**Hand-over after the customer visit: robot vacuum cleaner**

The customer makes charging docks and power supplies for appliance brands, on its own lines. It wants a floor-cleaning robot to sell with its dock, 100,000 a year. We build the robot; the dock stays as tooled.

Homes have hard floors, carpets, pets and long hair. The robot must:
- pass under furniture with 110 mm of clearance and between chair legs 400 mm apart, and weigh no more than 5 kg;
- cross door sills of 12 mm, and not fall down stairs;
- clean 60 m² on one charge and run for an hour at normal suction, from a 21.6 V pack, drawing 130 W at most;
- hold 0.25 l of dirt;
- take the dust along skirting boards, leaving a strip of 5 mm at most. Buyers complain about this more than anything else;
- let the owner empty it and clear out hair without tools, and change the battery with a screwdriver.

The dock gives 25.2 V and 2.4 A through two round-topped, sprung contacts. They are 70 mm apart, 80 mm in from the robot's front, and stand 6 mm above the floor when free; they can sink flush. It calls the robot with a 38 kHz infrared beacon, which must be heard from all round. The customer also sells magnetic floor tape that marks areas to keep out of, and the robot must obey it.

Safety is to IEC 60335-2-2. Fingers will go wherever the dirt goes.

The customer will pay 150 euros ex works, battery included.

Our shop and its suppliers are what you would expect in small appliances: plastics and rubber moulding, die casting, presswork, turning and milling, extrusion, wire forming, painting and plating, board assembly and final assembly. Motors, cells, optics and standard hardware are bought in.

# The design

**A straight nose, and what it costs**

The skirting board decides the layout. A round robot with its roller between the wheels is the usual answer. Within 400 mm, though, the tyres stand about 238 mm apart, and the roller's end fittings take some 43 mm of that, which leaves a 195 mm roller that never reaches a wall. I put a low, straight head ahead of the wheels instead. It takes a 276 mm roller in a body 340 mm wide and 348 mm long. The price is turning room: the front corners swing about 232 mm from the middle of the axle, while the nose is only 166 mm ahead of it. The robot has to back off a wall by some 66 mm before it turns.

For the last strip of dust I weigh spinning side brushes against a blade. Brushes wind up hair, which the owner then has to cut out. A rubber-lipped blade, 270 mm wide, swings down in front of the roller, and the robot backs away and drags the dust out. Lowered, the lip touches the floor within about 1 mm of the bumper's front face.

The blade hangs on two toothed arcs that run over the outside of the roller chamber, so it needs no shaft through the dirt. One small gear motor drives both arcs through a cross shaft. Its peak of 0.4 N m gives 0.4 × 64/52 × 0.81 = 0.40 N m at the arcs, after the losses of two meshes.

**Height, dirt and air**

With 110 mm to pass under, I stop at 97 mm. The bin sits crosswise in the middle and lifts out of the top. A drawer at the tail would take the battery's place and need a duct the length of the body. Here a 25 mm duct rises straight from the chamber into the bin, and the fan lies beside the bin's right wall. A cyclone drops the dirt over an edge 53 mm above the bin's floor; about 6,400 mm² of free plan × 53 mm gives 0.34 l. Foam guards the fan, and a hood leads the exhaust past the electronics to vents at the right rear.

Pressing the button on top draws a bolt, and a spring lifts the bin 10 mm so that it can be gripped.

**Wheels that stay down on a sill**

The nose and the roller frame share one slope of 32.5°, which starts 15.4 mm up. When a 12 mm sill lifts the nose, an axle fixed between the nose and the rear wheel would rise by up to 9 mm and the tyres would lose their grip. Each 80 mm wheel therefore sits on a 62 mm arm that can drop 30 mm. A spring of about 25 N, pulling 34 mm from the pivot, presses the tyre down with 25 × 34 / 61.5 = 14 N.

The motor lies on the arm's pivot, so it only turns a little and its leads hardly move. Three spur stages give 60:1. A small brushed motor rated at 0.008 N m gives 0.008 × 60 × 0.73 = 0.35 N m at the wheel, and 1 N m at its current limit.
- On carpet, taking a rolling resistance of 0.2 of the 42 N weight, each wheel needs 4.2 N × 0.04 m = 0.17 N m.
- On a 12 mm edge the tyre's lever is √(40² − 28²) = 28.6 mm. Even with half the weight on one wheel, that is 21 N × 28.6 mm = 0.6 N m.

The wheel overhangs its ball bearing by 13.4 mm, and the second support is 12.1 mm beyond. From the wheel's load the bearing carries 21 × 25.5 / 12.1 = 44 N, which is easy for an 8 × 16 × 5 one, and the far end 23 N. At 1 N m the last gear adds 1 / 0.0188 = 53 N, most of it at the far end. That still makes less than 4 MPa on 6 × 3.6 mm, so this end runs in plain plastic. But glass-filled nylon rubs on its like there: the wear has to be tested, and an acetal bush put in if it is too high.

At the tail, two runners lift the body onto the sill, and a sloping fork hands the edge to a sprung wheel.

**Roller and hair**

The roller has rubber sleeves with vanes, on extruded cores. It turns at 1,050 rpm, so its tips move at 2.1 m/s against 0.32 m/s of travel. The same type of motor through 6.5:1 gives 0.04 N m, or 2.1 N at the tips. Hair on the spool in the middle is cut by a hardened steel edge. Straight vanes don't carry hair there from the sides, so in each half the vanes wind by half a turn, with their outer ends leading. At the tips they lean by 18.7 × π / 125 = 0.47, or 25°, and push the hair toward the spool. Such vanes can't slide into an extruded core. They are therefore moulded in one with a left and a right sleeve, whose straight ribs lie in straight slots, and the cores stay plain extrusions. A comb in front of that edge leaves gaps of 5 mm at most, too narrow for a finger; the fan's guard leaves no more. Two yellow latches free the frame under the roller, and the roller then lifts out.

**What 150 euros allows**

Brushless wheel motors would last longer, but three brushed motors of one type, 300,000 a year, suit the price; at the two wheels the shaft is 3 mm shorter in front, and longer at the rear for the encoder. Of the parts that we build ourselves, only the wheels and the roller run on ball bearings. Both wheel modules share one lid and one set of gears.

At 100,000 a year, nearly every body part is injection moulded. That asks for draft, for rounded inside corners, and for steps that lean 5° where the halves of a mould shut on each other.
- ABS serves the base, the hatch, the rim and the latch cover.
- PC-ABS serves the shell and the lower bumper, and PC the top panel, the upper bumper, the windows and the bin.
- Glass-filled nylon holds the geared motors and the ball bearings in place.
- Gears alternate between acetal and nylon, so that like never meshes with like.
- The seals of the duct and the fan and the roller's sleeves are pressed EPDM. Foam and felt are die cut, the contacts and the cutter are stamped, and the two hexagon shafts are sawn bar.

**Sensing, power and wires**

Two bumpers, one above the other, move 3 mm and work five switches. Distance sensors and a forward camera look out through an infrared window, and a second camera looks at the ceiling. Four sensors watch for stairs, a Hall sensor finds the tape, and two receivers under small turrets hear the dock.

Twelve 18650 cells lie low at the rear, under the main board. They hold 21.6 V × 3.6 Ah = 78 Wh. A long front board gathers the head's sensors, except the forward camera, and drives the roller and the blade, so only one harness, between the fan and the right wheel, and the ceiling camera's lead run back. On each board, only leads with the same pin-out share a type of plug.

**Assembly and service**

The base takes the small wheels, the duct, the roller drive and the blade set. Then come the lower bumper, the front deck with its sensors and board, the upper bumper, the fan, the wheel modules and the main board. The finished shell goes on with eight screws from below. Roller, frame, battery and bin follow. The battery sits behind a hatch with two screws, and its plug draws out to be parted.

**Check against the brief**

The model below has nothing for the corners. It can't be released until the customer has answered on them and the changes named below have been made.

- Height 110 mm: met, 97 mm.
- Gap of 400 mm: met driving straight, at 340 mm. It can't turn round there and must reverse out.
- Mass 5 kg: met, 4.3 kg.
- Sill 12 mm: slope, drop and torque suffice; grip is to be tested.
- Stairs: to be tested.
- 60 m²: 0.276 m × 0.32 m/s × 3,600 s = 318 m² without overlap or turns; to be tested.
- One hour: the average must stay under 78 W, so normal suction runs the fan well below its 70 W; to be tested.
- 21.6 V: met. 130 W: to be tested. Fan, wheels and roller all at their limits could take up to 6.3 A, or 159 W from a full pack, before the electronics. The controller must therefore cut the fan back as the other motors draw more, down to 40 W when they are all at their limits; this isn't in the model yet. With a full pack that makes 3.05 A × 25.2 V = 77 W for those motors, 11 W for the electronics and 40 W for the fan, 128 W in all.
- Dirt 0.25 l: met, about 0.34 l.
- Skirting, 5 mm: at a wall that the robot faces, the lip reaches close enough; how cleanly it drags the dust out is to be tested. Missed alongside, where the lip ends 35 mm inside the body's flank, and in inside corners. The robot has to turn to face each wall. Even then a patch of at least 35 × 35 mm stays in each inside corner: does the customer accept it, or want a corner brush, which winds up hair?
- Emptying without tools: met. Clearing hair without tools: not assured. The roller lifts out, but hair wound beside the spool may need scissors; how well winding vanes cure that is to be tested. Battery with a screwdriver: met.
- Dock: the pads are 70 mm apart, 74 to 90 mm from the front and 3.4 mm up, which matches. How the contacts ride past the roller opening is to be tested, and so is hearing the beacon from the front and sides. From straight behind, the 97 mm body hides a low beacon from the 90 mm turrets, so a third receiver is needed at the tail.
- Tape: missed. The one sensor sits about 99 mm behind the nose and 51 mm right of the middle, so the head crosses before it answers, and the left flank can run some 220 mm over a tape unnoticed, the right one some 120 mm. Sensors must go near both front corners, and then be tested.
- IEC 60335-2-2: to be tested.
- 150 euros: not costed. The shared brushed motors, the plain bearings and the common gears and lids serve it.

One more weak spot: an obstacle 16 to 21 mm high between the corner rollers meets the base's front bar below the bumper, and no switch reports it. The lower bumper's front must be drawn down to where the slope starts, 15.4 mm up, and the bar behind it must make room for its 3 mm of travel.

design.py (build123d, millimetres) builds the pieces and their assembly, and ends with product, the parts list, where each made piece names the folder of its shop programs. Its other words: bodies: what moves as one, the first standing still; joins: how the copies of a body hold; joints: a tree, each at 0 in the pose drawn; stops: copies that meet at the end of a range; loops: pins that close a linkage; couples: gears, screws, belts and cables; followers: pushed along until they touch; rolls: how it runs on the floor; springs: their two ends; cables: drawn only; order: each copy with the way it comes from, and how far; show: about six seconds of the product at work; along: threaded on before the wire is fixed; limbs: a latch, tab or flap that bends as part of its piece; yearly: how many are made in a year; spec: the ratings, loads, sizes and flows of such a product; drives: what moves each axis. Part 1 of 4:

FILE: design.py
"""Robot vacuum cleaner with a straight roller head, an edge blade and a crosswise cyclone bin.

x runs to the rear, y to the robot's right, z up; the origin is on the floor under the middle of the round body.
Mouldings of the body are built in that frame. Pieces on a crosswise axis are built with z along it, pointing outward.
"""

from functools import cache
from math import acos, asin, atan2, cos, degrees, hypot, pi, radians, sin, sqrt, tan

from build123d import *


LEFT, RIGHT = SIDES = (-1, 1)

# Moulding and fastening
WALL = 2.4
DRAFT, SHUT_OFF = 0.6, 5  # on walls, and on edges along which the mould's halves shut on each other
COVE, ROOT = 1.2, 0.8  # inside radii, between walls and at the roots of ribs and bosses
BOSS, PILOT, CLEAR, WIDE_CLEAR = 6.4, 2.3, 3.3, 4  # for 2.9 thread-forming screws
SMALL_BOSS, SMALL_PILOT, SMALL_CLEAR = 5, 1.7, 2.5  # for 2.2 thread-forming screws
PC_PILOT = 2.5  # for 2.9 thread-forming screws in polycarbonate
PILOT_DEPTH, CORE_PIN = 8, 3.6

# Body
HALF_WIDTH, FRONT, REAR, HEIGHT = 170, -178, 170, 97
REAR_ARCS = [(190, 20), (156.5, 50), (190, 20)]  # radius and angle, from the tail to the side
NOSE_ARCS = [(260, 34), (68, 56)]  # on from the side to the front of the tall body
CORNER_R = 13
HEAD_FLOOR, BODY_FLOOR, CHINE, SEAM, SHOULDER = 4, 11.4, 24, 45, 70
BASE_WALL = 3
LOW, HIGH = HEAD_FLOOR + WALL, BODY_FLOOR + BASE_WALL  # the floor inside the head and the body
TUCK, CHINE_TUCK = 9, 2.2  # how far the floor and the chine lie inside the seam
HEAD_HALF, HEAD_FRONT, HEAD_TOP = 166.2, -174.5, 20
NOSE_RAMP = 32.5  # one slope under the nose and the roller frame, for sills of 15
RAMP = (-61, -51)
SHELL_FRONT = -97
SHELL_WALL, DECK_TOP = 3, 85.4
DECK = DECK_TOP - SHELL_WALL  # under the shell's flat top
TOWERS = [(-54, 148, 62), (96, 118, 62), (142, 42, 62), (-139, 76, 70)]  # x, y, top
VENT_ANGLES, VENT_TOP = [20.5 + 2.2 * k for k in range(11)], 28  # the exhaust leaves by those on the right
SIDE_PANEL, SIDE_SEAM = (-150, -108, 17), 6  # x from, x to and top of the recess in the head's sides; x of the groove behind it
BELLY, BELLY_DEPTH = [(-40, -62), (10, -62), (10, 5), (20, 5), (20, 85), (-46, 85), (-46, 5), (-40, 5)], 0.6  # the recess in the underside

RIB, RIB_HEIGHTS = 1.4, (8, 22)
# Ribs on the floor and under the deck, as x from, x to, y from, y to
LOW_RIBS = [(-54, 5, 42, 42), (72, 96, 121, 121), (72, 96, -121, -121)]
FLOOR_RIBS = [(42, 42, -90, 65), (-57, -57, 66, 113), (122, 122, -94, -58)]
FLOOR_RIB_PAIRS = [(42, 53, 17, 17), (42, 53, 50, 50), (128, REAR, 20, 20), (128, REAR, 42, 42)]
DECK_RIBS = [(44, 44, -118, 118), (126, 126, -60, 60), (-70, -70, -112, 112), (-70, 44, 66, 66), (-70, 44, 92, 92)]
DECK_RIB_PAIRS = [(44, 126, 52, 52), (35, 126, 27, 27), (44, 106, 90, 90), (-146, -70, 38, 38), (-146, -70, 64, 64)]

# Silver rim: half outlines from the tail to the nose, as x, y, z
RIM_INNER = [(131, 0, 93.5), (125, 43, 93.5), (106, 82, 93.5), (76, 112, 93.5), (38, 130, 93.5), (-3, 135, 93.5), (-43, 130, 93), (-81, 120, 92.5),
             (-112, 107, 92), (-137, 93, 91.5), (-153, 80, 91), (-161, 62, 91), (-162, 33, 91), (-162, 0, 91)]
RIM_OUTER = [(169, 0, 70.3), (161.5, 53.5, 70.3), (138, 102, 70.3), (102, 138, 70.3), (53.5, 161.5, 70.3), (0, 169, 70.3), (-48, 162, 73.6), (-89, 142, 78.6),
             (-120, 124, 80), (-146, 107, 81), (-164, 89, 82), (-172, 65, 82), (-173, 34, 82), (-173, 0, 82)]
RIM_WALL, RIM_LEAN = 3, 0.1
RIM_SCREWS = [(-75, 130, 88.8), (-75, -130, 88.8), (60, 129, 90), (60, -129, 90), (140, 0, 90)]  # x, y, root of the boss
RIM_SEAT = 80

# Top panel and what lies in it
PLATEAU = [(130.7, 0), (124.7, 43), (105.8, 81.8), (75.8, 111.8), (38, 129.7), (-3, 134), (-42, 126), (-77, 113), (-106, 99), (-129, 86), (-145, 73), (-152, 56), (-153, 30), (-153, 0)]
PANEL_EDGE = [(0.4, 92.3), (4, 94.3), (12, 95.6), (24, 96)]  # inset and height
PANEL_WALL = 3
PANEL_SCREWS = [(-104, 74), (-104, -74), (72, 76), (72, -76)]
POD_X, POD_HALF, POD_R, POD_EDGE = (-64.6, 35.6), 118.6, 25, 6
POD_MID = sum(POD_X) / 2
BAND_Y, BAND_BULGE = (40, 50), 59
BUTTON_AT, BUTTON_SIZE, BUTTON_TRAVEL, BOLT_TRAVEL = (POD_MID, 49.5), (42, 14), 3.8, 2.2
BUTTON_WIRE, BUTTON_SEAT, BUTTON_ROOF, WEDGE_X = 0.4, DECK_TOP - 1, HEIGHT - 2.2, 7  # its spring stands between seat and roof
BOLT_HALF, BOLT_Z = 12, (DECK_TOP + 0.1, DECK_TOP + 3.2)
BAND_SCREWS = [(POD_MID - 37, 45.3), (POD_MID + 37, 45.3)]
WINDOW = [(-81, 41, 23), (-147, 67, 22)]  # corners and radii of the camera window
CAMERA_AT, CAMERA_Z = (-114, 0), 73.4
CAMERA_SCREWS = [(-114, 26), (-114, -26)]
TURRET_AT, TURRET_D, TURRET_TOP = (-109, 139.7), 11, 90

# Bumpers
BUMP = 3  # travel
BUMPER_REAR = SHELL_FRONT - BUMP - 0.4
STRIP_Z = (21.4, 32)
SKIRT_Z = 32.6
NOSE_Z = (43, 59.5)  # the head's deck at its front and rear
LEDGE = 79
ARM_Y, ARM_Z, ARM_END, ARM_TAIL = (42, 64), (45.6, 48), -128, -107
STRIP_POST, STRIP_PEG = (-167.5, 147), 4  # the strip rests and swivels on one at each corner
CORNER_ROLLER_AT, CORNER_ROLLER_D, CORNER_ROLLER_Z = (-170.3, 161.8), 12, (15.6, 21)
CORNER_WASHER_Z = 18.5
FINGER_X, MID_FINGER_X, FINGER_Y = -125.6, -138, (96, 118)  # rear faces
LEDGE_POST, LEDGE_REST, LEDGE_KEEPS = (-137, 109), (-160, 27), [(-157, 27), (-124, 97)]

# Front deck and its sensors
PLATE_Z = (48.3, 50.5)
PLATE_SCREWS = [(-139, 27), (-139, -27), (-131, 90), (-131, -90)]
EYE_FRONT = -168
WIDE_EYES = [(EYE_FRONT, 46, 0), (EYE_FRONT, -46, 0), (-161, 94, -25), (-161, -94, 25)]  # x, y, turn
NARROW_EYES = [(EYE_FRONT, 17, 0), (EYE_FRONT, -17, 0)]
WIDE_EYE, NARROW_EYE, LINE_EYE = (26, 12), (10, 12), (14, 22)  # width and height
EYE_SCREW = 14  # behind the sensor's face
SWITCH_PINS, SWITCH_PEG, SWITCH_TAGS, SWITCH_T, SWITCH_STAND_OFF = 6.5, 2.1, (5.08, 5), 5.8, 9
LEVER_HINGE, LEVER_REACH, LEVER_LIFT, LEVER_RANGE = (-5.4, 5.3), 10.8, 15, 13
BUMPER_SWITCHES = [(ARM_END, 57), (ARM_END, -57), (FINGER_X, 103), (FINGER_X, -103), (MID_FINGER_X, 0)]  # the face that presses each
LOWER_SPRING, UPPER_SPRING = (-147, sum(ARM_Y) / 2, 45.9), (FINGER_X + 5.5, 115, 54.3)  # where each begins
SPRING_D, SPRING_WIRE, SPRING_FITTED, PUSHER = 4.5, 0.35, 14, 2

# Roller and its chamber
ROLLER = (-139, 18.3)
ROLLER_R, SLEEVE_R, CORE_R, SPOOL_R, CAP_D = 18.7, 13, 11.4, 11, 34  # the vanes press 0.4 onto the floor
VANE_TURNS, VANE_WIND = range(45, 360, 90), 180  # where the vanes begin, and how far they wind
CORE_Y = (12, 138)
CHAMBER_R, TUNNEL_R, CHAMBER_Y = 19.5, 21.7, (-156.3, 143)
HEX_AF, HEX_CHAMFER = 4, 0.7  # both shafts
ROLLER_SHAFT_Y = (-148, 148.6)
FRAME_Z, FRAME_X, INTAKE_X = (2, HEAD_FLOOR), (-155.8, -110), (ROLLER[0] - 14.5, ROLLER[0] + 13.5)
SKID_TIPS, SKID_T = (-167.4, -161.5), 2  # in the blade's slot, and beside it
FRAME_HOOKS, HOOK_LEDGE = (-100, -35, 35, 100), (1, 17)  # how far their ledges stand out, and how high
LATCH_Y, LATCH_TRAVEL, LATCH_POST = 74, 4, -94
LATCH_OPENING, LATCH_EDGE = -115, -84  # in the base's floor; the latches catch on its rear edge
LATCH_Z, LATCH_HALF, LATCH_WELL, LATCH_TAB = (HEAD_FLOOR + 0.1, 9.6), 7, (-108, -99), 17
LATCH_SPRING, LATCH_WIRE, LATCH_LEAD = (-90, 11, 7), 0.45, 25
CUTTER_Z, CUTTER_T, CUTTER_X, CUTTER_SCREWS = 10.5, 0.5, (-128, -120), [(-122.4, 6), (-122.4, -6)]
CUTTER_HALF, CUTTER_BEVEL, COMB_Y, SPOOL_TOOTH = 10, 25, (3.2, 8.8), (13.2, 1.3)  # the tooth's radius and half width
FELT = (28, 14, 2)  # outside, hole and thickness
BEARING_BORE, BEARING_D, BEARING_W, BEARING_LIP = 8, 16, 5, 0.9  # 688
PRESS = 0.08  # interference of the mouldings' press fits

# Gears
FINE, COARSE, SHIFT, BACKLASH = 0.6, 0.8, 0.3, 0.12
MOTOR_TEETH, STAGE_TEETH, LAST_PINION_TEETH, OUTPUT_TEETH = 13, 51, 12, 47
IDLER_TEETH, CLUSTER_TEETH, CLUSTER_PINION_TEETH, SOCKET_TEETH = 27, 42, 14, 28
BLADE_TEETH, PINION_TEETH, LINK_TEETH = 52, 14, 64
GEAR_PIN, CASE_WALL, LID_WALL = 2, 2, 2.2
SHORT_PIN, LONG_PIN, PIN_PLAY = 11.8, 15.8, 0.3  # needle rollers, ISO 3096
FIRST_PIN_FOOT, SECOND_PIN_FOOT, ROLLER_PIN_FOOT = 0.9, 3.1, 1.8
MOTOR_D, MOTOR_L, MOTOR_SHAFT, MOTOR_BOSS, MOTOR_SCREW, MOTOR_TAB = 27.7, 37.8, 2.3, 10, 8, 9.1  # 385 can
MOTOR_SHAFT_L, ROLLER_MOTOR_SHAFT_L, MOTOR_TAB_L, PINION_L = 12, 15, 5, 7.2


def polar(centre, radius, angle):
    return centre[0] + radius * cos(radians(angle)), centre[1] + radius * sin(radians(angle))


def bearing_to(a, b):
    return degrees(atan2(b[1] - a[1], b[0] - a[0]))


def both(points):
    """The points, each with its mirror image across the middle."""
    return [(x, side * y, *rest) for x, y, *rest in points for side in SIDES]


# Roller drive, 6.5 : 1
ROLLER_CASE_Y, ROLLER_CASE_DEPTH, CLUSTER_ANGLE = CHAMBER_Y[1], 15.6, 20
CLUSTER = polar(ROLLER, COARSE * (CLUSTER_PINION_TEETH + SOCKET_TEETH) / 2, CLUSTER_ANGLE)
IDLER = polar(CLUSTER, FINE * (CLUSTER_TEETH + IDLER_TEETH) / 2, 0)
ROLLER_MOTOR = polar(IDLER, FINE * (IDLER_TEETH + MOTOR_TEETH) / 2, 0)
ROLLER_CASE = [(*ROLLER, 12.4), (*ROLLER_MOTOR, 12.6), (*CLUSTER, 14.8)]  # its room
ROLLER_CASE_EARS = [(-143, 34.6), (-106, 41.2), (-76, 31)]
CASE_SCREW, CASE_FOOT, CASE_SPIGOT = (-157.2, 149.8), 14.5, 1.2

# Edge blade
PINION_ANGLE, BLADE_GEAR_ANGLE = 47, -14
CROSS_SHAFT = polar(ROLLER, COARSE * (LINK_TEETH + PINION_TEETH) / 2, PINION_ANGLE)
BLADE_MOTOR = polar(CROSS_SHAFT, COARSE * (BLADE_TEETH + PINION_TEETH) / 2, BLADE_GEAR_ANGLE)
BLADE_MOTOR_D, BLADE_MOTOR_Y, BLADE_MOTOR_L, BLADE_MOTOR_SCREW, BLADE_MOTOR_TAB = 25, -121, 50, 8.5, 8
LINK_Y, LINK_EYE_R, LINK_UP, LINK_TRAVEL = (127, 135), 26.5, 122, 41  # lowered, the lip is pressed 1 onto the floor
GUIDE_Y, GUIDE_SCREW, GUIDE_SEAT, JOURNAL_D = (135.3, 141.5), (-130, 138.4), 44, 7.4
BLADE_T, BLADE_LENGTH, BLADE_PIN, BLADE_SLOPES = 2.4, 30, 12, (60, 64.5)  # slopes: raised, lowered
BLADE_EYE = polar(ROLLER, LINK_EYE_R, LINK_UP)
SLOT_TOP = polar(BLADE_EYE, -BLADE_PIN, BLADE_SLOPES[0])
SLOT_FOOT = polar(polar(ROLLER, LINK_EYE_R, LINK_UP + LINK_TRAVEL), -BLADE_PIN, BLADE_SLOPES[1])
SLOT_ANGLE = bearing_to(SLOT_FOOT, SLOT_TOP)
HALL_SCREW, HALL_Z, HALL_PEG = (-143, 7), 45.6, (0.5, -8.5)  # the peg is placed from the screw

# Wheel modules, 60 : 1
WHEEL_D, HUB_D, TYRE_Y, LUGS = 80, 70, (119, 137), 24
STAGE = FINE * (MOTOR_TEETH + STAGE_TEETH) / 2
ARM = 2 * STAGE + COARSE * (LAST_PINION_TEETH + OUTPUT_TEETH) / 2
PIVOT, ARM_DROP = (49.5, 32), 28
ARM_RISE = degrees(asin((WHEEL_D / 2 - PIVOT[1]) / ARM))
AXLE = polar(PIVOT, -ARM, -ARM_RISE)
CASE_Y, CASE_DEPTH, DOME_DEPTH = 138, 10.8, 17
WHEEL_CASE = [(-ARM, 0, 20.1), (0, 0, 15)]  # its room
WHEEL_CASE_EARS = both([(-80.2, 16.6), (-24, 20.6)])
JOURNALS = [(1, 3.8, 33), (31, 33.8, 32)]  # from and to, behind the case, and diameter
HORN_TIP = (55.5, 65.5)
# The arm's tail meets both its stops, and as a cam holds the drop switch in until the wheel hangs 20 down
TAIL = [polar(PIVOT, 19.5, -21), polar(PIVOT, 21.8, -11), polar(PIVOT, 21.8, 3)]
TAIL_R, SPRING_Y, SPRING_ANCHOR, ANCHOR_PEG = 2.5, 145, (-40, 70), 4.6
BUMP_STOP_Y, WHEEL_WALL = 151.5, (-59, 20.5, 113, 72)  # the wall: x from, x to, y, top
PIVOT_SCREWS = [(PIVOT[0] - 22.5, 111), (PIVOT[0] + 22.5, 107), (PIVOT[0] + 22.5, 121)]
DROP_SWITCH, DROP_PRESS = (80.2, 133.8, 29.1), 10
ENCODER_TAB, TERMINAL_HOLE = 26, 2.9

# Free wheels
FLOOR_ROLLERS, FLOOR_ROLLER_D, BRIDGE_Z, BRIDGE_SCREW = [(-70, 140), (-70, -140), (-78, 0)], 15, 15.6, 14
STRUT_X, STRUT_SIZE, REAR_WHEEL_D, STRUT_RANGE = 150, (19, 13, 17), 20, (-6, 8)  # the fork's size: ahead of the axle, behind it and across
FORK_Z, STRUT_ROOF, STEM_D, AXLE_HOLE = (7, 25.5), 43, 5.6, 2.91
# Runners on the hatch lift the tail onto a sill, and the fork's sloping nose hands its edge to the wheel
RUNNER_RAMP, RUNNER_Y, RUNNER_T = (100, 118), 10, 1.8
FORK_RAMP, FORK_SOLE = 40, (-7.8, -2.8, 4)  # the sole under the nose: from and to, along x from the axle, and its height

# Air path
INLET, FUNNEL_SLOPE, DUCT_D, MOUTH = (-62, 45), 22, 25, (56, 26)
FUNNEL_WALL, FUNNEL_EAR_Z, FUNNEL_SCREWS = 1.7, 21, both([(-110, 35)])
BIN_X, BIN_Y, BIN_Z, BIN_WALL, BIN_DRAFT = (-62.4, 33.4), (-112, 37.5), (14.9, 90), 2.4, 1
BARB_Z, BARBS, BARB = 87.6, (POD_MID - 24, POD_MID + 24), 1  # the lid hooks over two barbs at its right end
TAB_HALF, TAB_T, TAB_Z, TAB_CATCH = 8, 1.6, 72, 78  # and a spring tab catches at its left end
BIN_SPRUE, PORT_WIDTH, FLAP_T, FLAP_Z = (POD_MID, -72), 23, 0.5, (30.8, 59.5, 66)  # the flap's foot, hinge and top
BIN_PLAY, BIN_OVERTRAVEL, GASKET_T, GASKET_SQUEEZE, LIP_SQUEEZE = 0.1, 0.5, 3, 0.8, 0.7
GASKET_INSET = 0.2  # from the rim's edges
EJECTOR_AT, EJECTOR_Z, EJECTOR_FLANGE, EJECTOR_LIFT, EJECTOR_SPRING = (POD_MID, -39), (13.6, 28.8), 1.2, 10, (12.6, 1)
WELL_STOP = (20, -113.6, -115.3, HIGH + 6)  # behind the foot of the bin's well: half its length, y of its face and its back, and its top
EJECTOR_POST = EJECTOR_Z[0] + BIN_OVERTRAVEL + EJECTOR_FLANGE + EJECTOR_LIFT
CYCLONE_AT, CYCLONE_R, CYCLONE_FLOOR, PARTITION_Y = (-22.6, -17), 34, 27.5, 13
SWIRL_RISE, GRILLE_SLOTS = 26, 24  # the floor winds up over half a turn
FILTER_Y, FILTER_FRAME_T, GRILLE_Z = (20, 28), 1.6, (56, 82)
FAN, FAN_D, FAN_MOTOR_D, FAN_Y, OUTLET_D = (POD_MID, 47), 56, 42, (47, 72, 100), 32
FAN_MOUNT, FAN_SQUEEZE, FAN_STRETCH, FAN_EARS = 3, 0.6, 0.3, 40
GUARD_D, GUARD_T, GUARD_BAR, GUARD_PITCH = 40, 2, 1.2, 6
# The hood that leads the exhaust to the vents: its sides at the fan, its roof from the fan to the rear, and its screws
HOOD_Y, HOOD_WALL, HOOD_R, HOOD_ROOF = (68, 86.8), 1.8, 30.6, [(16, 58), (60, 58), (108, 44)]
HOOD_SCREWS, HOOD_EAR_Z = [(-51, 77.5), (80, 91.5)], 22
# Straps: middle, y, diameter held, height of the ears
STRAPS = {"roller": (ROLLER_MOTOR, 113.5, MOTOR_D, 23), "blade": (BLADE_MOTOR, -105, BLADE_MOTOR_D, 30),
          "fan front": (FAN, 56, FAN_D + 2 * (FAN_MOUNT - FAN_SQUEEZE), FAN_EARS), "fan rear": (FAN, 94, FAN_MOTOR_D + 2 * (FAN_MOUNT - FAN_SQUEEZE), FAN_EARS)}
STRAP_WIDTH, STRAP_EAR = 10, 5.8
WHEEL_SPRING, STRUT_SPRING = (8, 1), (9, 0.6)  # outside and wire

# Electrics
BATTERY_X, BATTERY_HALF, BATTERY_Z = (54, 127), 56.5, (14.2, 54)  # 6 x 2 cells 18650, with their protection board across their ends
HATCH_SCREWS, PLUG_POCKET = [(116, -64.2), (62, 64.2)], (57, 108, -68.4, -50)
BATTERY_PLUG_AT, BATTERY_PLUG = (83, -62.4), (26, 9, 12)
BOARD_T = 1.6
MAIN_BOARD, MAIN_BOARD_Z, MAIN_SCREWS = (44, 128, -74, 74), 62.4, both([(64, 48), (120, 48)])
FRONT_BOARD, FRONT_BOARD_Z, FRONT_SCREWS = (-119, -74, -112, 112), 61, both([(-113, 76), (-84, 42)])
DISPLAY_BOARD, DISPLAY_Z, DISPLAY_SCREWS = (56, 122, -44, 44), 87, both([(61, 39), (110, 39)])
KEYS = [(114, -24), (116, 0), (114, 24)]
SOCKET_KINDS = {"Turret socket": (2, 3, False), "Bin socket": (2, 3, True), "Floor socket": (2, 4, False), "Bumper socket": (2, 5, False), "Upright signal socket": (2, 5, True),
                "Signal socket": (2, 6, False), "Camera socket": (2, 7, False), "Harness socket": (2, 10, False),
                "Motor socket": (2.5, 2, False), "Charge socket": (2.5, 3, False), "Switch socket": (2.5, 4, False), "Power socket": (2.5, 6, False), "Fan socket": (2.5, 7, False)}
# Board, reference, kind, x, y, the way it faces, and 1 on top or -1 underneath
SOCKETS = {
    "battery": ("main", "J1", "Power socket", 74, -74, -90, 1), "power switch": ("main", "J2", "Switch socket", 94, -74, -90, 1), "fan": ("main", "J3", "Fan socket", 97, 74, 90, 1),
    "left wheel": ("main", "J4", "Signal socket", 54, -74, -90, 1), "right wheel": ("main", "J5", "Signal socket", 54, 74, 90, 1),
    "left rear": ("main", "J6", "Floor socket", 115, -74, -90, 1), "right rear": ("main", "J7", "Floor socket", 115, 74, 90, 1),
    "camera": ("main", "J8", "Camera socket", 44, 54, 180, 1), "display": ("main", "J9", "Upright signal socket", 50, 0, 0, 1), "to front": ("main", "J10", "Harness socket", 74, 74, 90, 1),
    "bin": ("main", "J11", "Bin socket", 50, 34, 0, 1),
    "from main": ("front", "J1", "Harness socket", -74, 97, 0, 1), "roller": ("front", "J2", "Motor socket", -74, 79, 0, 1), "blade": ("front", "J3", "Motor socket", -74, -60, 0, 1),
    "pads": ("front", "J4", "Charge socket", -74, 68, 0, 1), "left eyes": ("front", "J5", "Signal socket", -119, -56, 180, 1), "right eyes": ("front", "J6", "Signal socket", -119, 56, 180, 1),
    "left turret": ("front", "J7", "Turret socket", -94, -112, -90, 1), "right turret": ("front", "J8", "Turret socket", -94, 112, 90, 1),
    "left bumpers": ("front", "J9", "Bumper socket", -74, -29, 0, 1), "right bumpers": ("front", "J10", "Bumper socket", -74, 29, 0, 1),
    "left floor": ("front", "J11", "Floor socket", -74, -100, 0, 1), "right floor": ("front", "J12", "Floor socket", -74, 54, 0, 1),
    "keys": ("display", "J1", "Upright signal socket", 70, 0, 0, -1)}
BOARD_Z = {"main": MAIN_BOARD_Z, "front": FRONT_BOARD_Z, "display": DISPLAY_Z}
SPONGE_AT, SPONGE_SIZE = (92, 0), (20, 44, 12)
PAD_AT, PAD_SIZE, PAD_T, PAD_Z, PAD_SCREW_X = (-96, 35), (16, 12), 0.5, (3.4, 13), -82
PAD_TOE, PAD_TAIL, PAD_R, BOARD_HOLE = 5.5, 4.5, 1.5, 3.2
CLIFF_SENSORS = [(-106.5, 133, -90), (-106.5, -133, 90), (108, 96, 180), (108, -96, 180)]  # x, y, turn
CLIFF_HIGH, CLIFF_SCREW, POWER_SWITCH, SWITCH_SEAT, ROCKER_TAG = 8, 12, (76, -88), 18, 3.5
# Hall sensors: screw, height and turn
HALL_SENSORS = {"blade": (HALL_SCREW, HALL_Z, 0), "tape": ((-72, 58), LOW + 6, 0), "bin": ((13, 46.5), HIGH + 6, 90)}
BIN_MAGNET = (20, 22.5)  # x and z, in the bin's right wall


# ---------------------------------------------------------------- Sketches and features

def rect(x0, x1, y0, y1, r=0):
    return outline((x0, y0, r), (x1, y0, r), (x1, y1, r), (x0, y1, r))


def centred(x, y, length, width, r=0):
    return rect(x - length / 2, x + length / 2, y - width / 2, y + width / 2, r)


def outline(*corners):
    """A polygon; a third number rounds that corner."""
    face = Face(Wire.make_polygon([c[:2] for c in corners]))
    for x, y, *radius in corners:
        if any(radius):
            face = face.fillet_2d(radius[0], [face.vertices().sort_by_distance((x, y, 0))[0]])
    return face if face.normal_at().Z > 0 else -face


def disc(d, at=(0, 0)):
    return Face(Wire.make_circle(d / 2, Plane((at[0], at[1], 0))))


def discs(d, points):
    return [disc(d, at) for at in points]


def hexagon(across_flats):
    return outline(*[polar((0, 0), across_flats / sqrt(3), a) for a in range(0, 360, 60)])


def hull(circles, grow=0):
    """The outline round circles (x, y, radius), which are listed anticlockwise."""
    rings = [((x, y), r + grow) for x, y, r in circles]
    normals = [bearing_to(a, b) - degrees(acos((ra - rb) / hypot(b[0] - a[0], b[1] - a[1]))) for (a, ra), (b, rb) in zip(rings, rings[1:] + rings[:1])]
    edges = []
    for k, (centre, r) in enumerate(rings):
        start, turn = normals[k - 1], (normals[k] - normals[k - 1]) % 360
        edges.append(Edge.make_three_point_arc(*[polar(centre, r, start + turn * t) for t in (0, 0.5, 1)]))
        edges.append(Edge.make_line(polar(centre, r, normals[k]), polar(*rings[(k + 1) % len(rings)], normals[k])))
    return Face(Wire(edges))


def sector(centre, r0, r1, a0, a1):
    arcs = [Edge.make_three_point_arc(*[polar(centre, r, a) for a in (a0, (a0 + a1) / 2, a1)]) for r in (r0, r1)]
    face = Face(Wire([*arcs, *[Edge.make_line(polar(centre, r0, a), polar(centre, r1, a)) for a in (a0, a1)]]))
    return face if face.normal_at().Z > 0 else -face


def splayed(x0, x1, z0, z1):
    """A notch in a wall, true at z0, whose sides close in toward z1 by the shut-off angle."""
    lean = abs(z1 - z0) * tan(radians(SHUT_OFF))
    return outline((x0, z0), (x1, z0), (x1 - lean, z1), (x0 + lean, z1))


def arch(centre, r, foot, draft=DRAFT):
    """A half circle on legs that splay by the draft."""
    a, b = polar(centre, r, 180 - draft), polar(centre, r, draft)
    splay = (a[1] - foot) * tan(radians(draft))
    legs = Wire.make_polygon([a, (a[0] - splay, foot), (b[0] + splay, foot), b], close=False)
    return Face(Wire([*legs.edges(), Edge.make_three_point_arc(b, polar(centre, r, 90), a)]))


def faces_of(sketch):
    return [face for item in sketch for face in item.faces()] if isinstance(sketch, list) else sketch.faces()


def drafted(sketch, z0, z1, draft=DRAFT, r=0):
    """Prisms of true size at z0 that narrow toward z1, where r rounds their edges; a negative draft widens them."""
    prisms = [Solid.extrude(Pos(0, 0, z0) * face, (0, 0, z1 - z0)) for face in faces_of(sketch)]
    if draft:
        neutral = Plane((0, 0, z0), z_dir=(0, 0, z1 - z0))
        prisms = [p.draft([f for f in p.faces() if abs(f.normal_at().Z) < 0.5], neutral, draft) for p in prisms]
    return [p.fillet(r, at_height(p.edges(), z1)) for p in prisms] if r else prisms


def prism(sketch, z0, z1, draft=DRAFT, r=0):
    return drafted(sketch, z0, z1, draft, r)[0]


def pad(sketch, z0, z1, draft=DRAFT, r=0):
    add(drafted(sketch, z0, z1, draft, r))


def pocket(sketch, z0, z1, draft=DRAFT, r=0):
    add(drafted(sketch, z0, z1, draft, r), mode=Mode.SUBTRACT)


def at_height(edges, z):
    return ShapeList(edge for edge in edges if all(abs((edge @ t).Z - z) < 0.001 for t in (0, 0.5, 1)))


def inside_corners(solid):
    """The edges at which two of its faces meet in a sharp inside corner."""
    first, found = {}, ShapeList()
    for face in solid.faces():
        for edge in face.edges():
            if edge in first:
                middle = edge @ 0.5
                if face.normal_at(middle).cross(first[edge].normal_at(middle)).dot(edge % 0.5) < -0.5:
                    found.append(edge)
            first[edge] = face
    return found


def round_roots(builder, z, r=ROOT):
    """Rounds the inside corners that lie at that height."""
    fillet(at_height(inside_corners(builder.part), z), r)


def cut(*shapes):
    add(list(shapes), mode=Mode.SUBTRACT)


def holes(d, points, z0, z1):
    pocket(discs(d, points), z0, z1, 0)


def bosses(points, root, top, d=BOSS, pilot=PILOT, floor=None):
    """Screw bosses that rise (or hang) from root to top, cored down to the floor."""
    way = 1 if top > root else -1
    pad(discs(d, points), top, root - way * 0.5, -DRAFT)
    depth = abs(top - (root if floor is None else floor))
    pocket(discs(pilot + 0.1, points), top, top - way * min(depth, PILOT_DEPTH), 1)
    if depth > PILOT_DEPTH + 1:
        pocket(discs(pilot - 0.4, points), top - way * PILOT_DEPTH, top - way * depth, 1.5)


def crosswise(profile, y0, y1):
    """A side view (x, z) drawn out across the robot."""
    return Solid.extrude(Plane.XZ.offset(-y0) * profile.face(), (0, y1 - y0, 0))


def lengthwise(profile, x0, x1):
    """A front view (y, z) drawn out along the robot."""
    return Solid.extrude(Plane.YZ.offset(x0) * profile.face(), (x1 - x0, 0, 0))


def rib(profile, y0, y1, down=False):
    """A side view as a wall between y0 and y1, with draft on both its faces."""
    box = profile.bounding_box()
    root, tip = (box.max.Y, box.min.Y) if down else (box.min.Y, box.max.Y)
    return crosswise(profile, min(y0, y1) - 1, max(y0, y1) + 1) & prism(rect(box.min.X - 5, box.max.X + 5, y0, y1), root, tip)


def ribs(lines):
    return [rect(x0 - RIB / 2, x1 + RIB / 2, y0 - RIB / 2, y1 + RIB / 2) for x0, x1, y0, y1 in lines]


def turned(*profile):
    """A solid of revolution about z through (radius, z) corners."""
    return Solid.revolve(Plane.XZ * outline(*profile), 360, Axis.Z)


def across(at, y, side, turn=0):
    """A place on the crosswise axis through at = (x, z), with z pointing to that side, turned from +x toward +z."""
    return Pos(at[0], y, at[1]) * Rot(-90 * side, 0, 0) * Rot(0, 0, -side * turn)


def paired(*shapes):
    """The shapes, each with its mirror image across the middle."""
    return [copy for shape in shapes for copy in (shape, shape.mirror(Plane.XZ))]


def ease_ends(x, y, z0, z1, way):
    """Tapered chamfers inside both ends of a wall that runs that way from x. They lean the edges on which the mould shuts."""
    pocket(paired(outline((x - way * 3, y + 3), (x + way * 3, y - 3), (x - way * 3, y - 3))), z0, z1, SHUT_OFF / 2)


def handed(side):
    """Turns what has been drawn for the left side into that side's piece."""
    if side == RIGHT:
        mirror(about=Plane.XZ, mode=Mode.REPLACE)


def teeth(module, count, shift=0):
    """A 20 degree involute gear with a tooth on +x."""
    pitch = module * count / 2
    base, tip, root = pitch * cos(radians(20)), pitch + module * (1 + shift), pitch - module * (1.25 - shift)
    involute = lambda r: sqrt((r / base) ** 2 - 1) - acos(base / r)
    half = lambda r: degrees((module * (pi / 2 + 2 * shift * tan(radians(20))) - BACKLASH / 2) / (2 * pitch) + involute(pitch) - involute(max(r, base)))
    start, edges = max(root, base), []
    for k in range(count):
        at = lambda r, way: polar((0, 0), r, 360 * k / count + way * half(r))
        for way in SIDES:
            edges.append(Edge.make_three_point_arc(at(start, way), at((start + tip) / 2, way), at(tip, way)))
            if start > root:
                edges.append(Edge.make_line(at(root, way), at(start, way)))
        edges.append(Edge.make_line(at(tip, -1), at(tip, 1)))
        edges.append(Edge.make_line(at(root, 1), polar((0, 0), root, 360 * (k + 1) / count - half(root))))
    face = Face(Wire(edges))
    return face if face.normal_at().Z > 0 else -face


def meshed(turn, count, other, direction):
    """How a gear of `other` teeth must be turned to mesh, in that direction, with one of `count` teeth."""
    return direction + 180 + 180 / other - (turn - direction) * count / other


# ---------------------------------------------------------------- The skin

def plan(inset=0, tall=False):
    """The robot from above: the low head with its square corners, or the tall body with its narrow nose."""
    point, normal, half = (REAR, 0), 0, []
    for radius, turn in REAR_ARCS + (NOSE_ARCS if tall else [(CORNER_R, 90)]):
        if radius == CORNER_R:
            corner = (FRONT + CORNER_R, point[1])
            half.append(Edge.make_line(polar(point, -inset, normal), polar(corner, -inset, normal)))
            point = corner
        centre = polar(point, -radius, normal)
        half.append(Edge.make_three_point_arc(*[polar(centre, radius - inset, normal + turn * t) for t in (0, 0.5, 1)]))
        normal += turn
        point = polar(centre, radius, normal)
    front = Edge.make_line((point[0] + inset, point[1]), (point[0] + inset, -point[1]))
    face = Face(Wire([*half, front, *[edge.mirror(Plane.XZ) for edge in half]])).clean()
    return face if face.normal_at().Z > 0 else -face


def ring(half, inset=0, z=None, lift=0):
    """A smooth closed curve through a half outline and its mirror image."""
    points = [*half, *[(x, -y, *rest) for x, y, *rest in half[-2:0:-1]]]
    moved = []
    for before, p, after in zip(points[-1:] + points, points, points[1:] + points[:1]):
        moved.append((*polar(p, inset, bearing_to(before, after) + 90), (p[2] if z is None else z) + lift))
    return Wire([Edge.make_spline(moved, periodic=True, parameters=list(range(len(moved) + 1)))])


def between(out, down):
    """The half outline that lies so far from the rim's inner edge to its outer one, and so far down."""
    return [(a[0] + (b[0] - a[0]) * out, a[1] + (b[1] - a[1]) * out, a[2] + (b[2] - a[2]) * down) for a, b in zip(RIM_INNER, RIM_OUTER)]


def slab(z0, z1):
    return prism(rect(-200, 200, -200, 200), z0, z1, 0)


@cache
def rim_band():
    top = [ring(RIM_INNER), ring(between(0.58, 0.32)), ring(RIM_OUTER, lift=1.2)]
    under = [ring(RIM_INNER, RIM_LEAN, lift=-RIM_WALL), ring(between(0.58, 0.32), 1.5, lift=-2.6), ring(RIM_OUTER, 2.2)]
    foot = ring(RIM_OUTER)
    skins = [top, under, [top[0], under[0]], [top[2], foot], [foot, under[2]]]
    return Solid(Shell([face for rings in skins for face in Shell.make_loft(rings).faces()])).fix()


@cache
def crown(wall=0):
    """The shell's sloping shoulder under the rim."""
    return prism(plan(4.6 + wall * 0.3, tall=True), SHOULDER - 0.5 - wall, DECK_TOP - wall, 54)


@cache
def plateau(wall=0):
    """The top panel's raised field."""
    rings = [ring(PLATEAU, inset + wall * lean, z - wall * drop) for (inset, z), lean, drop in zip(PANEL_EDGE, (1, 0.3, 0.1, 0), (0.6, 0.95, 1, 1))]
    foot = ring(PLATEAU, wall, DECK_TOP + (-1 if wall else 1))
    faces = [Face(foot), *Shell.make_loft([foot, rings[0]]).faces(), *Shell.make_loft(rings).faces(), Face(rings[-1])]
    return Solid(Shell(faces)).fix()


def pod_plan(inset=0):
    return rect(POD_X[0] + inset, POD_X[1] - inset, inset - POD_HALF, POD_HALF - inset, POD_R - inset)


@cache
def pod(wall=0):
    """The bin lid, latch band and mirror cover as one body."""
    with BuildPart() as body:
        pad(pod_plan(wall), DECK_TOP - (1 if wall else 0), HEIGHT - wall)
        fillet(body.faces().sort_by(Axis.Z)[-1].edges(), POD_EDGE - wall)
    return body.part


def band_plan(inset=0):
    y0, y1, bulge = BAND_Y[0] + inset, BAND_Y[1] - inset, BAND_BULGE - inset
    half = [(60, y0), (60, y1), (28 - inset / 2, y1, 3), (19 - inset / 2, bulge, 3)]
    return outline(*[(POD_MID + x, *rest) for x, *rest in half], *[(POD_MID - x, *rest) for x, *rest in half[::-1]])


def button_plan(grow=0):
    (x, y), a, b = BUTTON_AT, BUTTON_SIZE[0] / 2 + grow * 1.3, BUTTON_SIZE[1] / 2 + grow
    return outline(*[(x + u, y + v, 3 + grow) for u, v in [(a + 1, 0), (a - b + 1, b), (b - a - 1, b), (-a - 1, 0), (b - a - 1, -b), (a - b + 1, -b)]])


def window_plan(inset=0):
    (x0, y0, r0), (x1, y1, r1) = WINDOW
    lean = (y1 - y0) / (x0 - x1)
    a, b = (x0 - inset, y0 + inset * (lean - hypot(1, lean)), r0 - inset), (x1 + inset, y1 - inset * (lean + hypot(1, lean)), r1 - inset)
    return outline(a, b, (b[0], -b[1], b[2]), (a[0], -a[1], a[2]))


def nose_deck(wall=0):
    """All that lies under the head's sloping deck, with its rounded sides."""
    section = rect(wall - HALF_WIDTH - 0.4, HALF_WIDTH + 0.4 - wall, -60, NOSE_Z[0] - wall, 8 - wall)
    rise = (NOSE_Z[1] - NOSE_Z[0]) / (BUMPER_REAR - FRONT)
    return Solid.extrude(Pos(0, 0, -5 * rise) * (Plane.YZ.offset(FRONT - 5) * section), (100, 0, 100 * rise))


def on_ramp(x, lift=0):
    """A place in the side view on the slope under the nose, or so far inside it."""
    return x, FRAME_Z[0] + (INTAKE_X[0] - x) * tan(radians(NOSE_RAMP)) + lift / cos(radians(NOSE_RAMP))


def tub(wall=0):
    """The base's outer body, or with a wall the room inside it."""
    thin = min(wall, WALL)  # the head's wall
    top, front, half = SEAM + wall, HEAD_FRONT + thin, HEAD_HALF - thin
    side_draft, chine_draft = degrees(atan2(CHINE_TUCK, SEAM - CHINE)), degrees(atan2(TUCK - CHINE_TUCK, CHINE - BODY_FLOOR))
    chine = CHINE + wall * 0.25
    chine_inset = wall + CHINE_TUCK * (SEAM - chine) / (SEAM - CHINE)
    corner = thin * 0.4
    heel = INTAKE_X[0] - (HEAD_FLOOR + thin - on_ramp(INTAKE_X[0], thin)[1]) / tan(radians(NOSE_RAMP))
    with BuildPart() as body:
        pad(plan(chine_inset), chine, top, -side_draft)
        pad(plan(chine_inset), chine, BODY_FLOOR + wall, chine_draft)
        add(prism(rect(SHELL_FRONT + thin, 200, -200, 200), SEAM + 3, 0), mode=Mode.INTERSECT)
        head = outline((front, corner - 145, 4), (-153 + corner, -half, 4), (-40, -half), (-40, half), (-153 + corner, half, 4), (front, 145 - corner, 4))
        side = outline(on_ramp(-180, thin), (heel, HEAD_FLOOR + thin), (RAMP[0] - corner, HEAD_FLOOR + thin, thin if thin == WALL else 0),
                       (RAMP[1] + 10, HEAD_FLOOR + 16 + thin * 1.3), (RAMP[1] + 10, top), (-180, top))
        add(prism(head, HEAD_TOP, HEAD_FLOOR + thin, r=COVE if thin == WALL else 0) & crosswise(side, -180, 180))
        pad(head & rect(-180, SHELL_FRONT + 8, -180, 180), HEAD_TOP, top, -DRAFT)
        pad(head & rect(SHELL_FRONT + 8, RAMP[1] + 10, -180, 180), HEAD_TOP, CHINE + 8, -DRAFT)
    return body.part


def dome(wall=0):
    """The upper shell's outer body, or with a wall the room inside it."""
    foot = SEAM - (1 if wall else 0)
    ledge = outline((-200, 40), (200, 40), (200, SHOULDER - wall), (-22, SHOULDER - wall), (-92, LEDGE - 0.6 - wall), (-200, LEDGE - 0.6 - wall))
    wedge = rect(wall - HALF_WIDTH - 0.4, HALF_WIDTH + 0.4 - wall, 0, NOSE_Z[1] + 0.4 - wall, 8 - wall)
    with BuildPart() as body:
        add(prism(plan(wall, tall=True), foot, LEDGE, 2) & crosswise(ledge, -200, 200))
        add(prism(rect(-120, -14, wall - HALF_WIDTH + 0.2, HALF_WIDTH - 0.2 - wall), foot, SHOULDER, SHUT_OFF if wall else 2) & lengthwise(wedge, -130, 0))
        add(crown(wall))
    return body.part


# ---------------------------------------------------------------- Covers and trim

def make_silver_rim():
    with BuildPart() as rim:
        add(rim_band())
        for x, y, root in RIM_SCREWS:
            bosses([(x, y)], root, RIM_SEAT, floor=root - 1)
    return rim.part


def make_top_panel():
    with BuildPart() as panel:
        add(plateau())
        add(Solid.extrude(Face(ring(between(0.06, 0), z=DECK_TOP)), (0, 0, 2)))
        cut(plateau(PANEL_WALL))
        for end in (DECK, HEIGHT):
            pocket([pod_plan(-0.4), window_plan(-0.2)], HEIGHT - 3, end, -1)
        bosses(PANEL_SCREWS, 93.6, DECK_TOP, pilot=PC_PILOT)
    return panel.part


def make_camera_window():
    with BuildPart() as window:
        pad(window_plan(), DECK_TOP, HEIGHT - 0.4)
        fillet(window.faces().sort_by(Axis.Z)[-1].edges(), 1.2)
        pocket(window_plan(3.5), HEIGHT - 0.4, HEIGHT - 1, 45)
        pocket(window_plan(2), DECK_TOP, HEIGHT - 3, r=ROOT)
    return window.part


def make_mirror_cover():
    with BuildPart() as cover:
        add(pod())
        cut(pod(2))
        pocket([band_plan(-0.2), rect(-80, 50, -130, BAND_Y[0] + 1)], DECK, HEIGHT + 1, -DRAFT)
        pad(rect(POD_MID - 0.7, POD_MID + 0.7, BUTTON_AT[1] + 14, BUTTON_AT[1] + 24), HEIGHT - 2, DECK_TOP + SPRING_D + 0.7)  # keeps the bolt's spring in
    return cover.part


def make_latch_cover():
    with BuildPart() as cover:
        add(pod())
        cut(pod(2))
        add(prism(band_plan(), DECK_TOP, HEIGHT + 1), mode=Mode.INTERSECT)
        pad(button_plan(1.6), HEIGHT - 1, HEIGHT - 4.4)
        pocket(button_plan(0.25), HEIGHT - 5, HEIGHT + 1)
        bosses(BAND_SCREWS, HEIGHT - 2, DECK_TOP)
    return cover.part


def make_release_button():
    x, y = BUTTON_AT
    with BuildPart() as button:
        pad(button_plan(), HEIGHT - 4.5, HEIGHT - 0.2)
        chamfer(button.faces().sort_by(Axis.Z)[-1].edges(), 0.5)
        pad([centred(x + side * 21, y, 5, 4) for side in SIDES], HEIGHT - 4.5, HEIGHT - 5.9)  # ears under the cover
        pocket(button_plan(-1.6), HEIGHT - 6, BUTTON_ROOF)
        pad(disc(SPRING_D - 2 * BUTTON_WIRE - 0.4, BUTTON_AT), BUTTON_ROOF, BUTTON_ROOF - 2)  # the spring's spigot
        wedge = outline((y - 3.2, HEIGHT - 2), (y - 3.05, DECK + 1), (y - 1.25, DECK + 1), (y - 1.2, BOLT_Z[0]), (y - 1.2 + 2 * BOLT_TRAVEL, BOLT_Z[0] + 2 * BUTTON_TRAVEL), (y - 1.1 + 2 * BOLT_TRAVEL, HEIGHT - 2))
        add([lengthwise(wedge, x - 10, x + 10) & prism(centred(x + side * WEDGE_X, y, 1.8, 10), HEIGHT - 2, DECK) for side in SIDES])
    return button.part


def make_bin_bolt():
    x, y = BUTTON_AT
    z0, z1 = BOLT_Z
    window = outline((y - 5.8, z0), (y - 1.15, z0), (y - 1.15 + (z1 - z0) * BOLT_TRAVEL / BUTTON_TRAVEL, z1), (y - 5.9, z1))
    with BuildPart() as bolt:
        pad(rect(x - BOLT_HALF, x + BOLT_HALF, BAND_Y[0] + 0.3, y + 11, 1), z0, z1)
        add(lengthwise(outline((BIN_Y[1] + 0.4, z0), (BAND_Y[0] + 1, z0), (BAND_Y[0] + 1, z1), (BAND_Y[0] + 0.2, z1), (BIN_Y[1] + 0.4, z0 + 0.8)), x - 7, x + 7))
        cut(*[lengthwise(window, x + side * WEDGE_X - 1.3, x + side * WEDGE_X + 1.3) for side in SIDES])
        pocket(centred(x, y - BOLT_TRAVEL / 2, SPRING_D + 0.7, SPRING_D + 0.7 + BOLT_TRAVEL, 2.5), z0, z1, -DRAFT)  # the button's spring passes here
        pad(centred(x, y + 10, 8, 2), z1, z1 + 1.8)
    return bolt.part


def make_turret():
    top = TURRET_TOP - LEDGE
    with BuildPart() as turret:
        pad(disc(TURRET_D), 0, top, 3)
        fillet(turret.edges().sort_by(Axis.Z)[-1], 2)
        cut(turned((0, top - 1), (2, top), (0, top)))  # the cone that throws light onto the receiver
        pocket(disc(TURRET_D - 3), 0, top - 2.4, 3)
    return turret.part


def make_upper_bumper():
    with BuildPart() as bumper:
        add(prism(plan(0.6), SKIRT_Z, SHOULDER, 2) & nose_deck())
        cut(prism(plan(2.6), SKIRT_Z - 1, SHOULDER, 2) & nose_deck(2.1))
        fillet(inside_corners(bumper.part), COVE)
        pocket(plan(2.1, tall=True), 38, SHOULDER, 0)
        cut(prism(rect(BUMPER_REAR, 200, -200, 200), SKIRT_Z - 1, SHOULDER, -DRAFT))
        ease_ends(BUMPER_REAR, HALF_WIDTH - 1.6, SKIRT_Z, NOSE_Z[1] - 3.5, -1)
    return bumper.part


def make_sensor_window():
    (x, y), (start, spring_y, axis) = LEDGE_POST, UPPER_SPRING
    foot, roof = PLATE_Z[1] + 0.4, axis + SPRING_D / 2 + 0.4
    pusher = outline((FINGER_X - 1, foot), (start - 0.8, foot), (start, foot + 1.2), (start + 0.04, roof), (start + 11, roof), (start + 11.3, LEDGE - 2), (FINGER_X - 1, LEDGE - 2))  # it also roofs the spring
    with BuildPart() as window:
        pad(plan(tall=True), SEAM - 5, LEDGE, 1.5)
        fillet(window.faces().sort_by(Axis.Z)[-1].edges(), 2.5)
        pad(discs(TURRET_D + 0.4, both([TURRET_AT])), LEDGE, SEAM, -DRAFT)
        pocket(plan(2.1, tall=True), SEAM - 5, LEDGE - 2.2, 1.5, COVE)
        cut(nose_deck(), prism(rect(BUMPER_REAR - 0.4, 200, -200, 200), SEAM - 6, LEDGE + 1, -DRAFT))
        # Under the rim and the camera window: slots for the guide posts, and fingers for the switches and springs
        pocket(outline((-152, 93, 6), (-152, 9), (MID_FINGER_X + 1, 9), (MID_FINGER_X + 1, -9), (-152, -9), (-152, -93, 6), (-90, -93), (-90, 93)), LEDGE - 3, LEDGE + 1, 0)
        pocket([centred(x - BUMP / 2, side * y, 8 + BUMP, 3.5, 1) for side in SIDES] + discs(4, both([TURRET_AT])), LEDGE - 3, LEDGE + 1, 0)
        pad(paired(rect(FINGER_X - 2, FINGER_X, *FINGER_Y)) + [rect(MID_FINGER_X - 2, MID_FINGER_X, -8, 8)], PLATE_Z[1] + 0.4, LEDGE - 2, -DRAFT)
        add(paired(rib(pusher, spring_y - PUSHER / 2 - 0.15, spring_y + PUSHER / 2 + 0.15, down=True)))
        fillet(inside_corners(window.part).filter_by(lambda edge: FINGER_Y[0] - 1 < abs(edge.center().Y) < FINGER_Y[1] + 1), ROOT)
    return window.part

def make_lower_bumper():
    (z0, z1), (x, y), (start, spring_y, _) = STRIP_Z, STRIP_POST, LOWER_SPRING
    posts = both([CORNER_ROLLER_AT])
    inside = [(-172, y - 4.8), (x + 5, y - 4.8), (x + 5, 160.3), (-156, 166.8), (200, 166.8)]
    arm = outline((-173, z1 - 2), (-167.6, z1 - 2), (-167.4, ARM_Z[0] - 2), (-165.4, ARM_Z[0]), (start - 2.2, ARM_Z[0]), (start - 2.1, ARM_Z[0] - 2), (start - 0.04, ARM_Z[0] - 2), (start, ARM_Z[0]),
                  (ARM_TAIL, ARM_Z[0]), (ARM_TAIL - 0.1, ARM_Z[1]), (ARM_END, ARM_Z[1]), (ARM_END - 0.1, 56.5), (ARM_END - 2.3, 56.5),
                  (ARM_END - 2.4, ARM_Z[1]), (-166, ARM_Z[1]), (-169.6, ARM_Z[0] - 1.2), (-169.8, z1), (-173, z1))
    with BuildPart() as bumper:
        pad(plan(), z0, z1, 1)
        chamfer(bumper.faces().sort_by(Axis.Z)[-1].edges(), 0.8)
        pocket(plan(2.2), z0, z1 - 2, 1)
        pocket(outline(*inside, *[(u, -v) for u, v in inside[::-1]]), z0, z1, 0)
        cut(prism(rect(BUMPER_REAR, 200, -200, 200), z0 - 1, z1 + 1, -DRAFT))
        ease_ends(BUMPER_REAR, HALF_WIDTH - 1.5, z0, z1 - 2, -1)
        pocket(paired(centred(x - BUMP / 2, y, STRIP_PEG + BUMP + 0.1, STRIP_PEG + 0.5, STRIP_PEG / 2)), z1 - 2, z1, 0)
        pad(discs(7.6, posts), CORNER_ROLLER_Z[1] + 0.2, z1 - 1, -DRAFT)
        bosses(posts, CORNER_ROLLER_Z[1] + 0.2, CORNER_WASHER_Z, d=5.4, floor=z1 - 2)
        add(paired(crosswise(arm, 0, 100) & lengthwise(splayed(ARM_Y[0] - 1.2, ARM_Y[1] + 1.2, z1 - 2, 60), FRONT, 0)))  # the arms slide under the front deck, each with its spring in a window
        pocket(paired(rect(start, ARM_END - 2.6, spring_y - 2.8, spring_y + 2.8)), ARM_Z[0], ARM_Z[1], 0)
    return bumper.part


def make_corner_roller():
    height = CORNER_ROLLER_Z[1] - CORNER_ROLLER_Z[0]
    with BuildPart() as roller:
        pad(disc(CORNER_ROLLER_D), 0, height)
        chamfer(roller.edges().sort_by(Axis.Z)[-1], 0.6)
        pocket(disc(6), height, 0)
        pocket(disc(7.6), CORNER_WASHER_Z + 0.2 - CORNER_ROLLER_Z[0], 0, -DRAFT)  # for the washer and screw
    return roller.part


def well_plan(grow):
    """The bin from above, at its rim."""
    x0, x1, y0, y1 = BIN_X[0] - grow, BIN_X[1] + grow, BIN_Y[0] - grow, BIN_Y[1] + grow
    return outline((x0, y0, 22 + grow), (x1, y0, 22 + grow), (x1, y1, 4.5 + grow), (x0, y1, 4.5 + grow))


def make_upper_shell():
    x, y = BUTTON_AT
    x0 = DISPLAY_BOARD[0]
    well_foot = HIGH + 2
    with BuildPart() as shell:
        add(dome())
        cut(dome(SHELL_WALL))
        cut(prism(rect(-200, SHELL_FRONT, -200, 200), SEAM - 1, DECK_TOP + 1, -DRAFT))
        ease_ends(SHELL_FRONT, 148.6, NOSE_Z[1] - SHELL_WALL, LEDGE - 0.6 - SHELL_WALL, 1)
        pad(outline((SHELL_FRONT + 3, -121), (-163, -85, 32), (-163, 85, 32), (SHELL_FRONT + 3, 121)), DECK, DECK_TOP, 0)  # reaches over the upper bumper
        pocket(plan(1.2), SEAM - 1, SEAM + 2.3, 0)  # lap over the base's lip
        # The bin's well, open for the duct in front and for the fan on the right
        pad(well_plan(0.7 + 2), DECK + 0.5, well_foot, BIN_DRAFT)
        pocket(well_plan(0.75), DECK_TOP, well_foot, BIN_DRAFT)
        guides = [centred(BIN_X[1], at, 4, 1.8) for at in (-70, 20)] + [centred(x + side * apart, at, 1.8, 4) for at, apart in zip(BIN_Y, (16, 41.5)) for side in SIDES]
        add([(guide & prism(well_plan(1.5), DECK_TOP, 0, BIN_DRAFT)) - prism(well_plan(BIN_PLAY), BARB_Z, 0, BIN_DRAFT) for guide in drafted(guides, well_foot, DECK - 4)])  # hold the bin against its seals
        cut(lengthwise(outline((-24.5, well_foot - 1), (24.5, well_foot - 1), (20, INLET[1] + 21, 14), (-20, INLET[1] + 21, 14)), BIN_X[0] - 6, BIN_X[0] + 4))
        cut(rib(splayed(x - 39.8, x + 39.8, well_foot - 1, DECK_TOP), BIN_Y[1] - 4, BIN_Y[1] + 3.6))
        pocket(rect(PIVOT[0] - 32.6, PIVOT[0], BIN_Y[0] - 8, BIN_Y[0] + 25.6), well_foot - 1, PIVOT[1] + 30, SHUT_OFF)  # room for the left wheel module
        pocket(rect(x + 30, x + 44, BIN_Y[1] - 4, BIN_Y[1] + 4), well_foot - 1, HIGH + 12, SHUT_OFF)  # for the bin's sensor
        cut(rib(splayed(x - TAB_HALF - 2.2, x + TAB_HALF + 2.2, DECK_TOP, TAB_Z - 1.5), BIN_Y[0] - 4.2, BIN_Y[0] + 2, down=True))  # for the lid's tab
        # Ribs and fastenings
        pad(ribs(DECK_RIBS) + paired(*ribs(DECK_RIB_PAIRS)), DECK, DECK - 5)
        for tx, ty, top in TOWERS:
            posts = drafted(discs(BOSS, both([(tx, ty)])), top, DECK + 1, -DRAFT)
            add([post - (slab(SHOULDER, HEIGHT) - crown(1)) for post in posts] if top < SHOULDER else posts)
            holes(PILOT, both([(tx, ty)]), top, top + PILOT_DEPTH)
            pocket(discs(CORE_PIN - 0.4, both([(tx, ty)])), top + PILOT_DEPTH + 2, HEIGHT, -1)
        add([cup & crown(0.5) for cup in drafted(discs(11, RIM_SCREWS), RIM_SEAT - WALL, DECK_TOP, -DRAFT)])
        pocket(discs(7.6, RIM_SCREWS), RIM_SEAT, DECK_TOP + 1, -DRAFT)
        holes(WIDE_CLEAR, RIM_SCREWS, RIM_SEAT - 3, RIM_SEAT)
        holes(CLEAR, PANEL_SCREWS + BAND_SCREWS, DECK, DECK_TOP)
        bosses(CAMERA_SCREWS, DECK, CAMERA_Z + BOARD_T)
        pad(discs(BOSS, DISPLAY_SCREWS), DECK_TOP, DISPLAY_Z)
        bosses(DISPLAY_SCREWS, DECK, DECK - 2, floor=DISPLAY_Z)
        pocket([disc(16, CAMERA_AT), rect(x0 + 4, x0 + 20, -14, 14, 2)] + [rect(x + side * WEDGE_X - 1.15, x + side * WEDGE_X + 1.15, y - 3.25, y + 1.6) for side in SIDES], DECK - 1, DECK_TOP + 1, 0)
        add([stop & dome(1) for stop in drafted(paired(centred(AXLE[0], BUMP_STOP_Y, 12, 1.8)), AXLE[1] + WHEEL_CASE[0][2] + CASE_WALL + 0.1, DECK, -DRAFT)])  # the wheel arms bottom on these
        pad([centred(*at, 10, 2) for at in both(LEDGE_KEEPS)], DECK, LEDGE + 0.3)  # keep the upper bumper down
        pad([centred(SPONGE_AT[0] + side * 6, 0, 1.8, SPONGE_SIZE[1]) for side in SIDES], DECK, MAIN_BOARD_Z + BOARD_T + SPONGE_SIZE[2] - 2)  # press on the sponge
        # The bin bolt's guides, whose lips hold it down and stop the button; the beam under them, and the seats of both springs
        pad(rect(x - 33.5, x + 33.5, BIN_Y[1] + 3, BIN_Y[1] + 5.3), DECK, DECK - 10)
        pad([rect(x + side * (BOLT_HALF + 0.3), x + side * 14.2, y - 7, y + 14) for side in SIDES], DECK_TOP, DECK_TOP + 2.6, 0)
        pad([rect(x + side * (BOLT_HALF - 2), x + side * 14.1, y - 4.8, y + 4.8) for side in SIDES], DECK_TOP, BUTTON_ROOF - BUTTON_TRAVEL)
        pocket([rect(x + side * (BOLT_HALF - 2.4), x + side * (BOLT_HALF + 0.3), y - 5.2, y + 5.2) for side in SIDES], DECK, BOLT_Z[1] + 0.15)
        holes(SPRING_D + 0.4, [BUTTON_AT], BUTTON_SEAT, DECK_TOP)
        pad(Pos(x, y + 11, 0) * Rot(0, 0, 90) * spring_seat(BOLT_TRAVEL + 0.5), DECK_TOP, DECK_TOP + 5)
    return shell.part


def spring_seat(start):
    """A trough along +x for a return spring that begins at the origin."""
    a, b, end = SPRING_D / 2 + 0.15, SPRING_D / 2 + 1.5, SPRING_FITTED
    return outline((start, a), (end, a), (end, -a), (start, -a), (start, -b), (end + 1.8, -b), (end + 1.8, b), (start, b))


def spring_cage(place, floor, travel):
    """A trough on the floor, round a spring that runs along the place's x. Its lips keep the spring squeezed until the pusher enters between them."""
    r, flat = SPRING_D / 2, Pos(0, 0, -place.position.Z) * place
    pad([flat * wall for wall in (spring_seat(-1), *paired(rect(-1.9, -0.3, PUSHER / 2 + 0.3, r + 1.5)))], floor, place.position.Z + r)
    pad(flat * rect(travel + 0.5, SPRING_FITTED + 0.5, -r - 0.5, r + 0.5), floor, place.position.Z - r, 0)


# ---------------------------------------------------------------- Base

def strap_screws(name):
    (x, _), y, d, _ = STRAPS[name]
    return [(x + side * (d / 2 + STRAP_EAR), y) for side in SIDES]


def saddle(centre, d, y, half, top, thick=2.6):
    return rib(rect(centre[0] - half, centre[0] + half, HEAD_FLOOR, top) - disc(d, centre), y - thick / 2, y + thick / 2)


def tunnel(radius, y0, y1, foot):
    return rib(arch(ROLLER, radius, foot), y0, y1)


def beside_slot(along, off):
    """A place measured along the blade pin's slot from its foot, and forward of it."""
    return polar(polar(SLOT_FOOT, along, SLOT_ANGLE), off, SLOT_ANGLE + 90)


def cliff_screw(x, y, turn):
    return polar((x, y), CLIFF_SCREW, turn)


def cliff_window(x, y, turn):
    return Pos(x, y) * Rot(0, 0, turn) * centred(0, 0, 10.2, 6.2)


def hood_ports():
    """The diameter and y at which the fan passes each side of the exhaust hood."""
    return [(FAN_D, HOOD_Y[0] + HOOD_WALL / 2), (FAN_MOTOR_D, HOOD_Y[1] - HOOD_WALL / 2)]


def hatch_pad(grow=0):
    return rect(BATTERY_X[0] - 7 - grow, BATTERY_X[1] + 5.8 + grow, -72 - grow, 72 + grow, 6)


def fork_plan(grow=0):
    """The rear fork from above, about its axle."""
    ahead, behind, width = STRUT_SIZE
    x0, x1, y = -ahead - grow, behind + grow, width / 2 + grow
    return outline((x0, -y, 3 + grow), (x1, -y, 5 + grow), (x1, y, 5 + grow), (x0, y, 3 + grow))
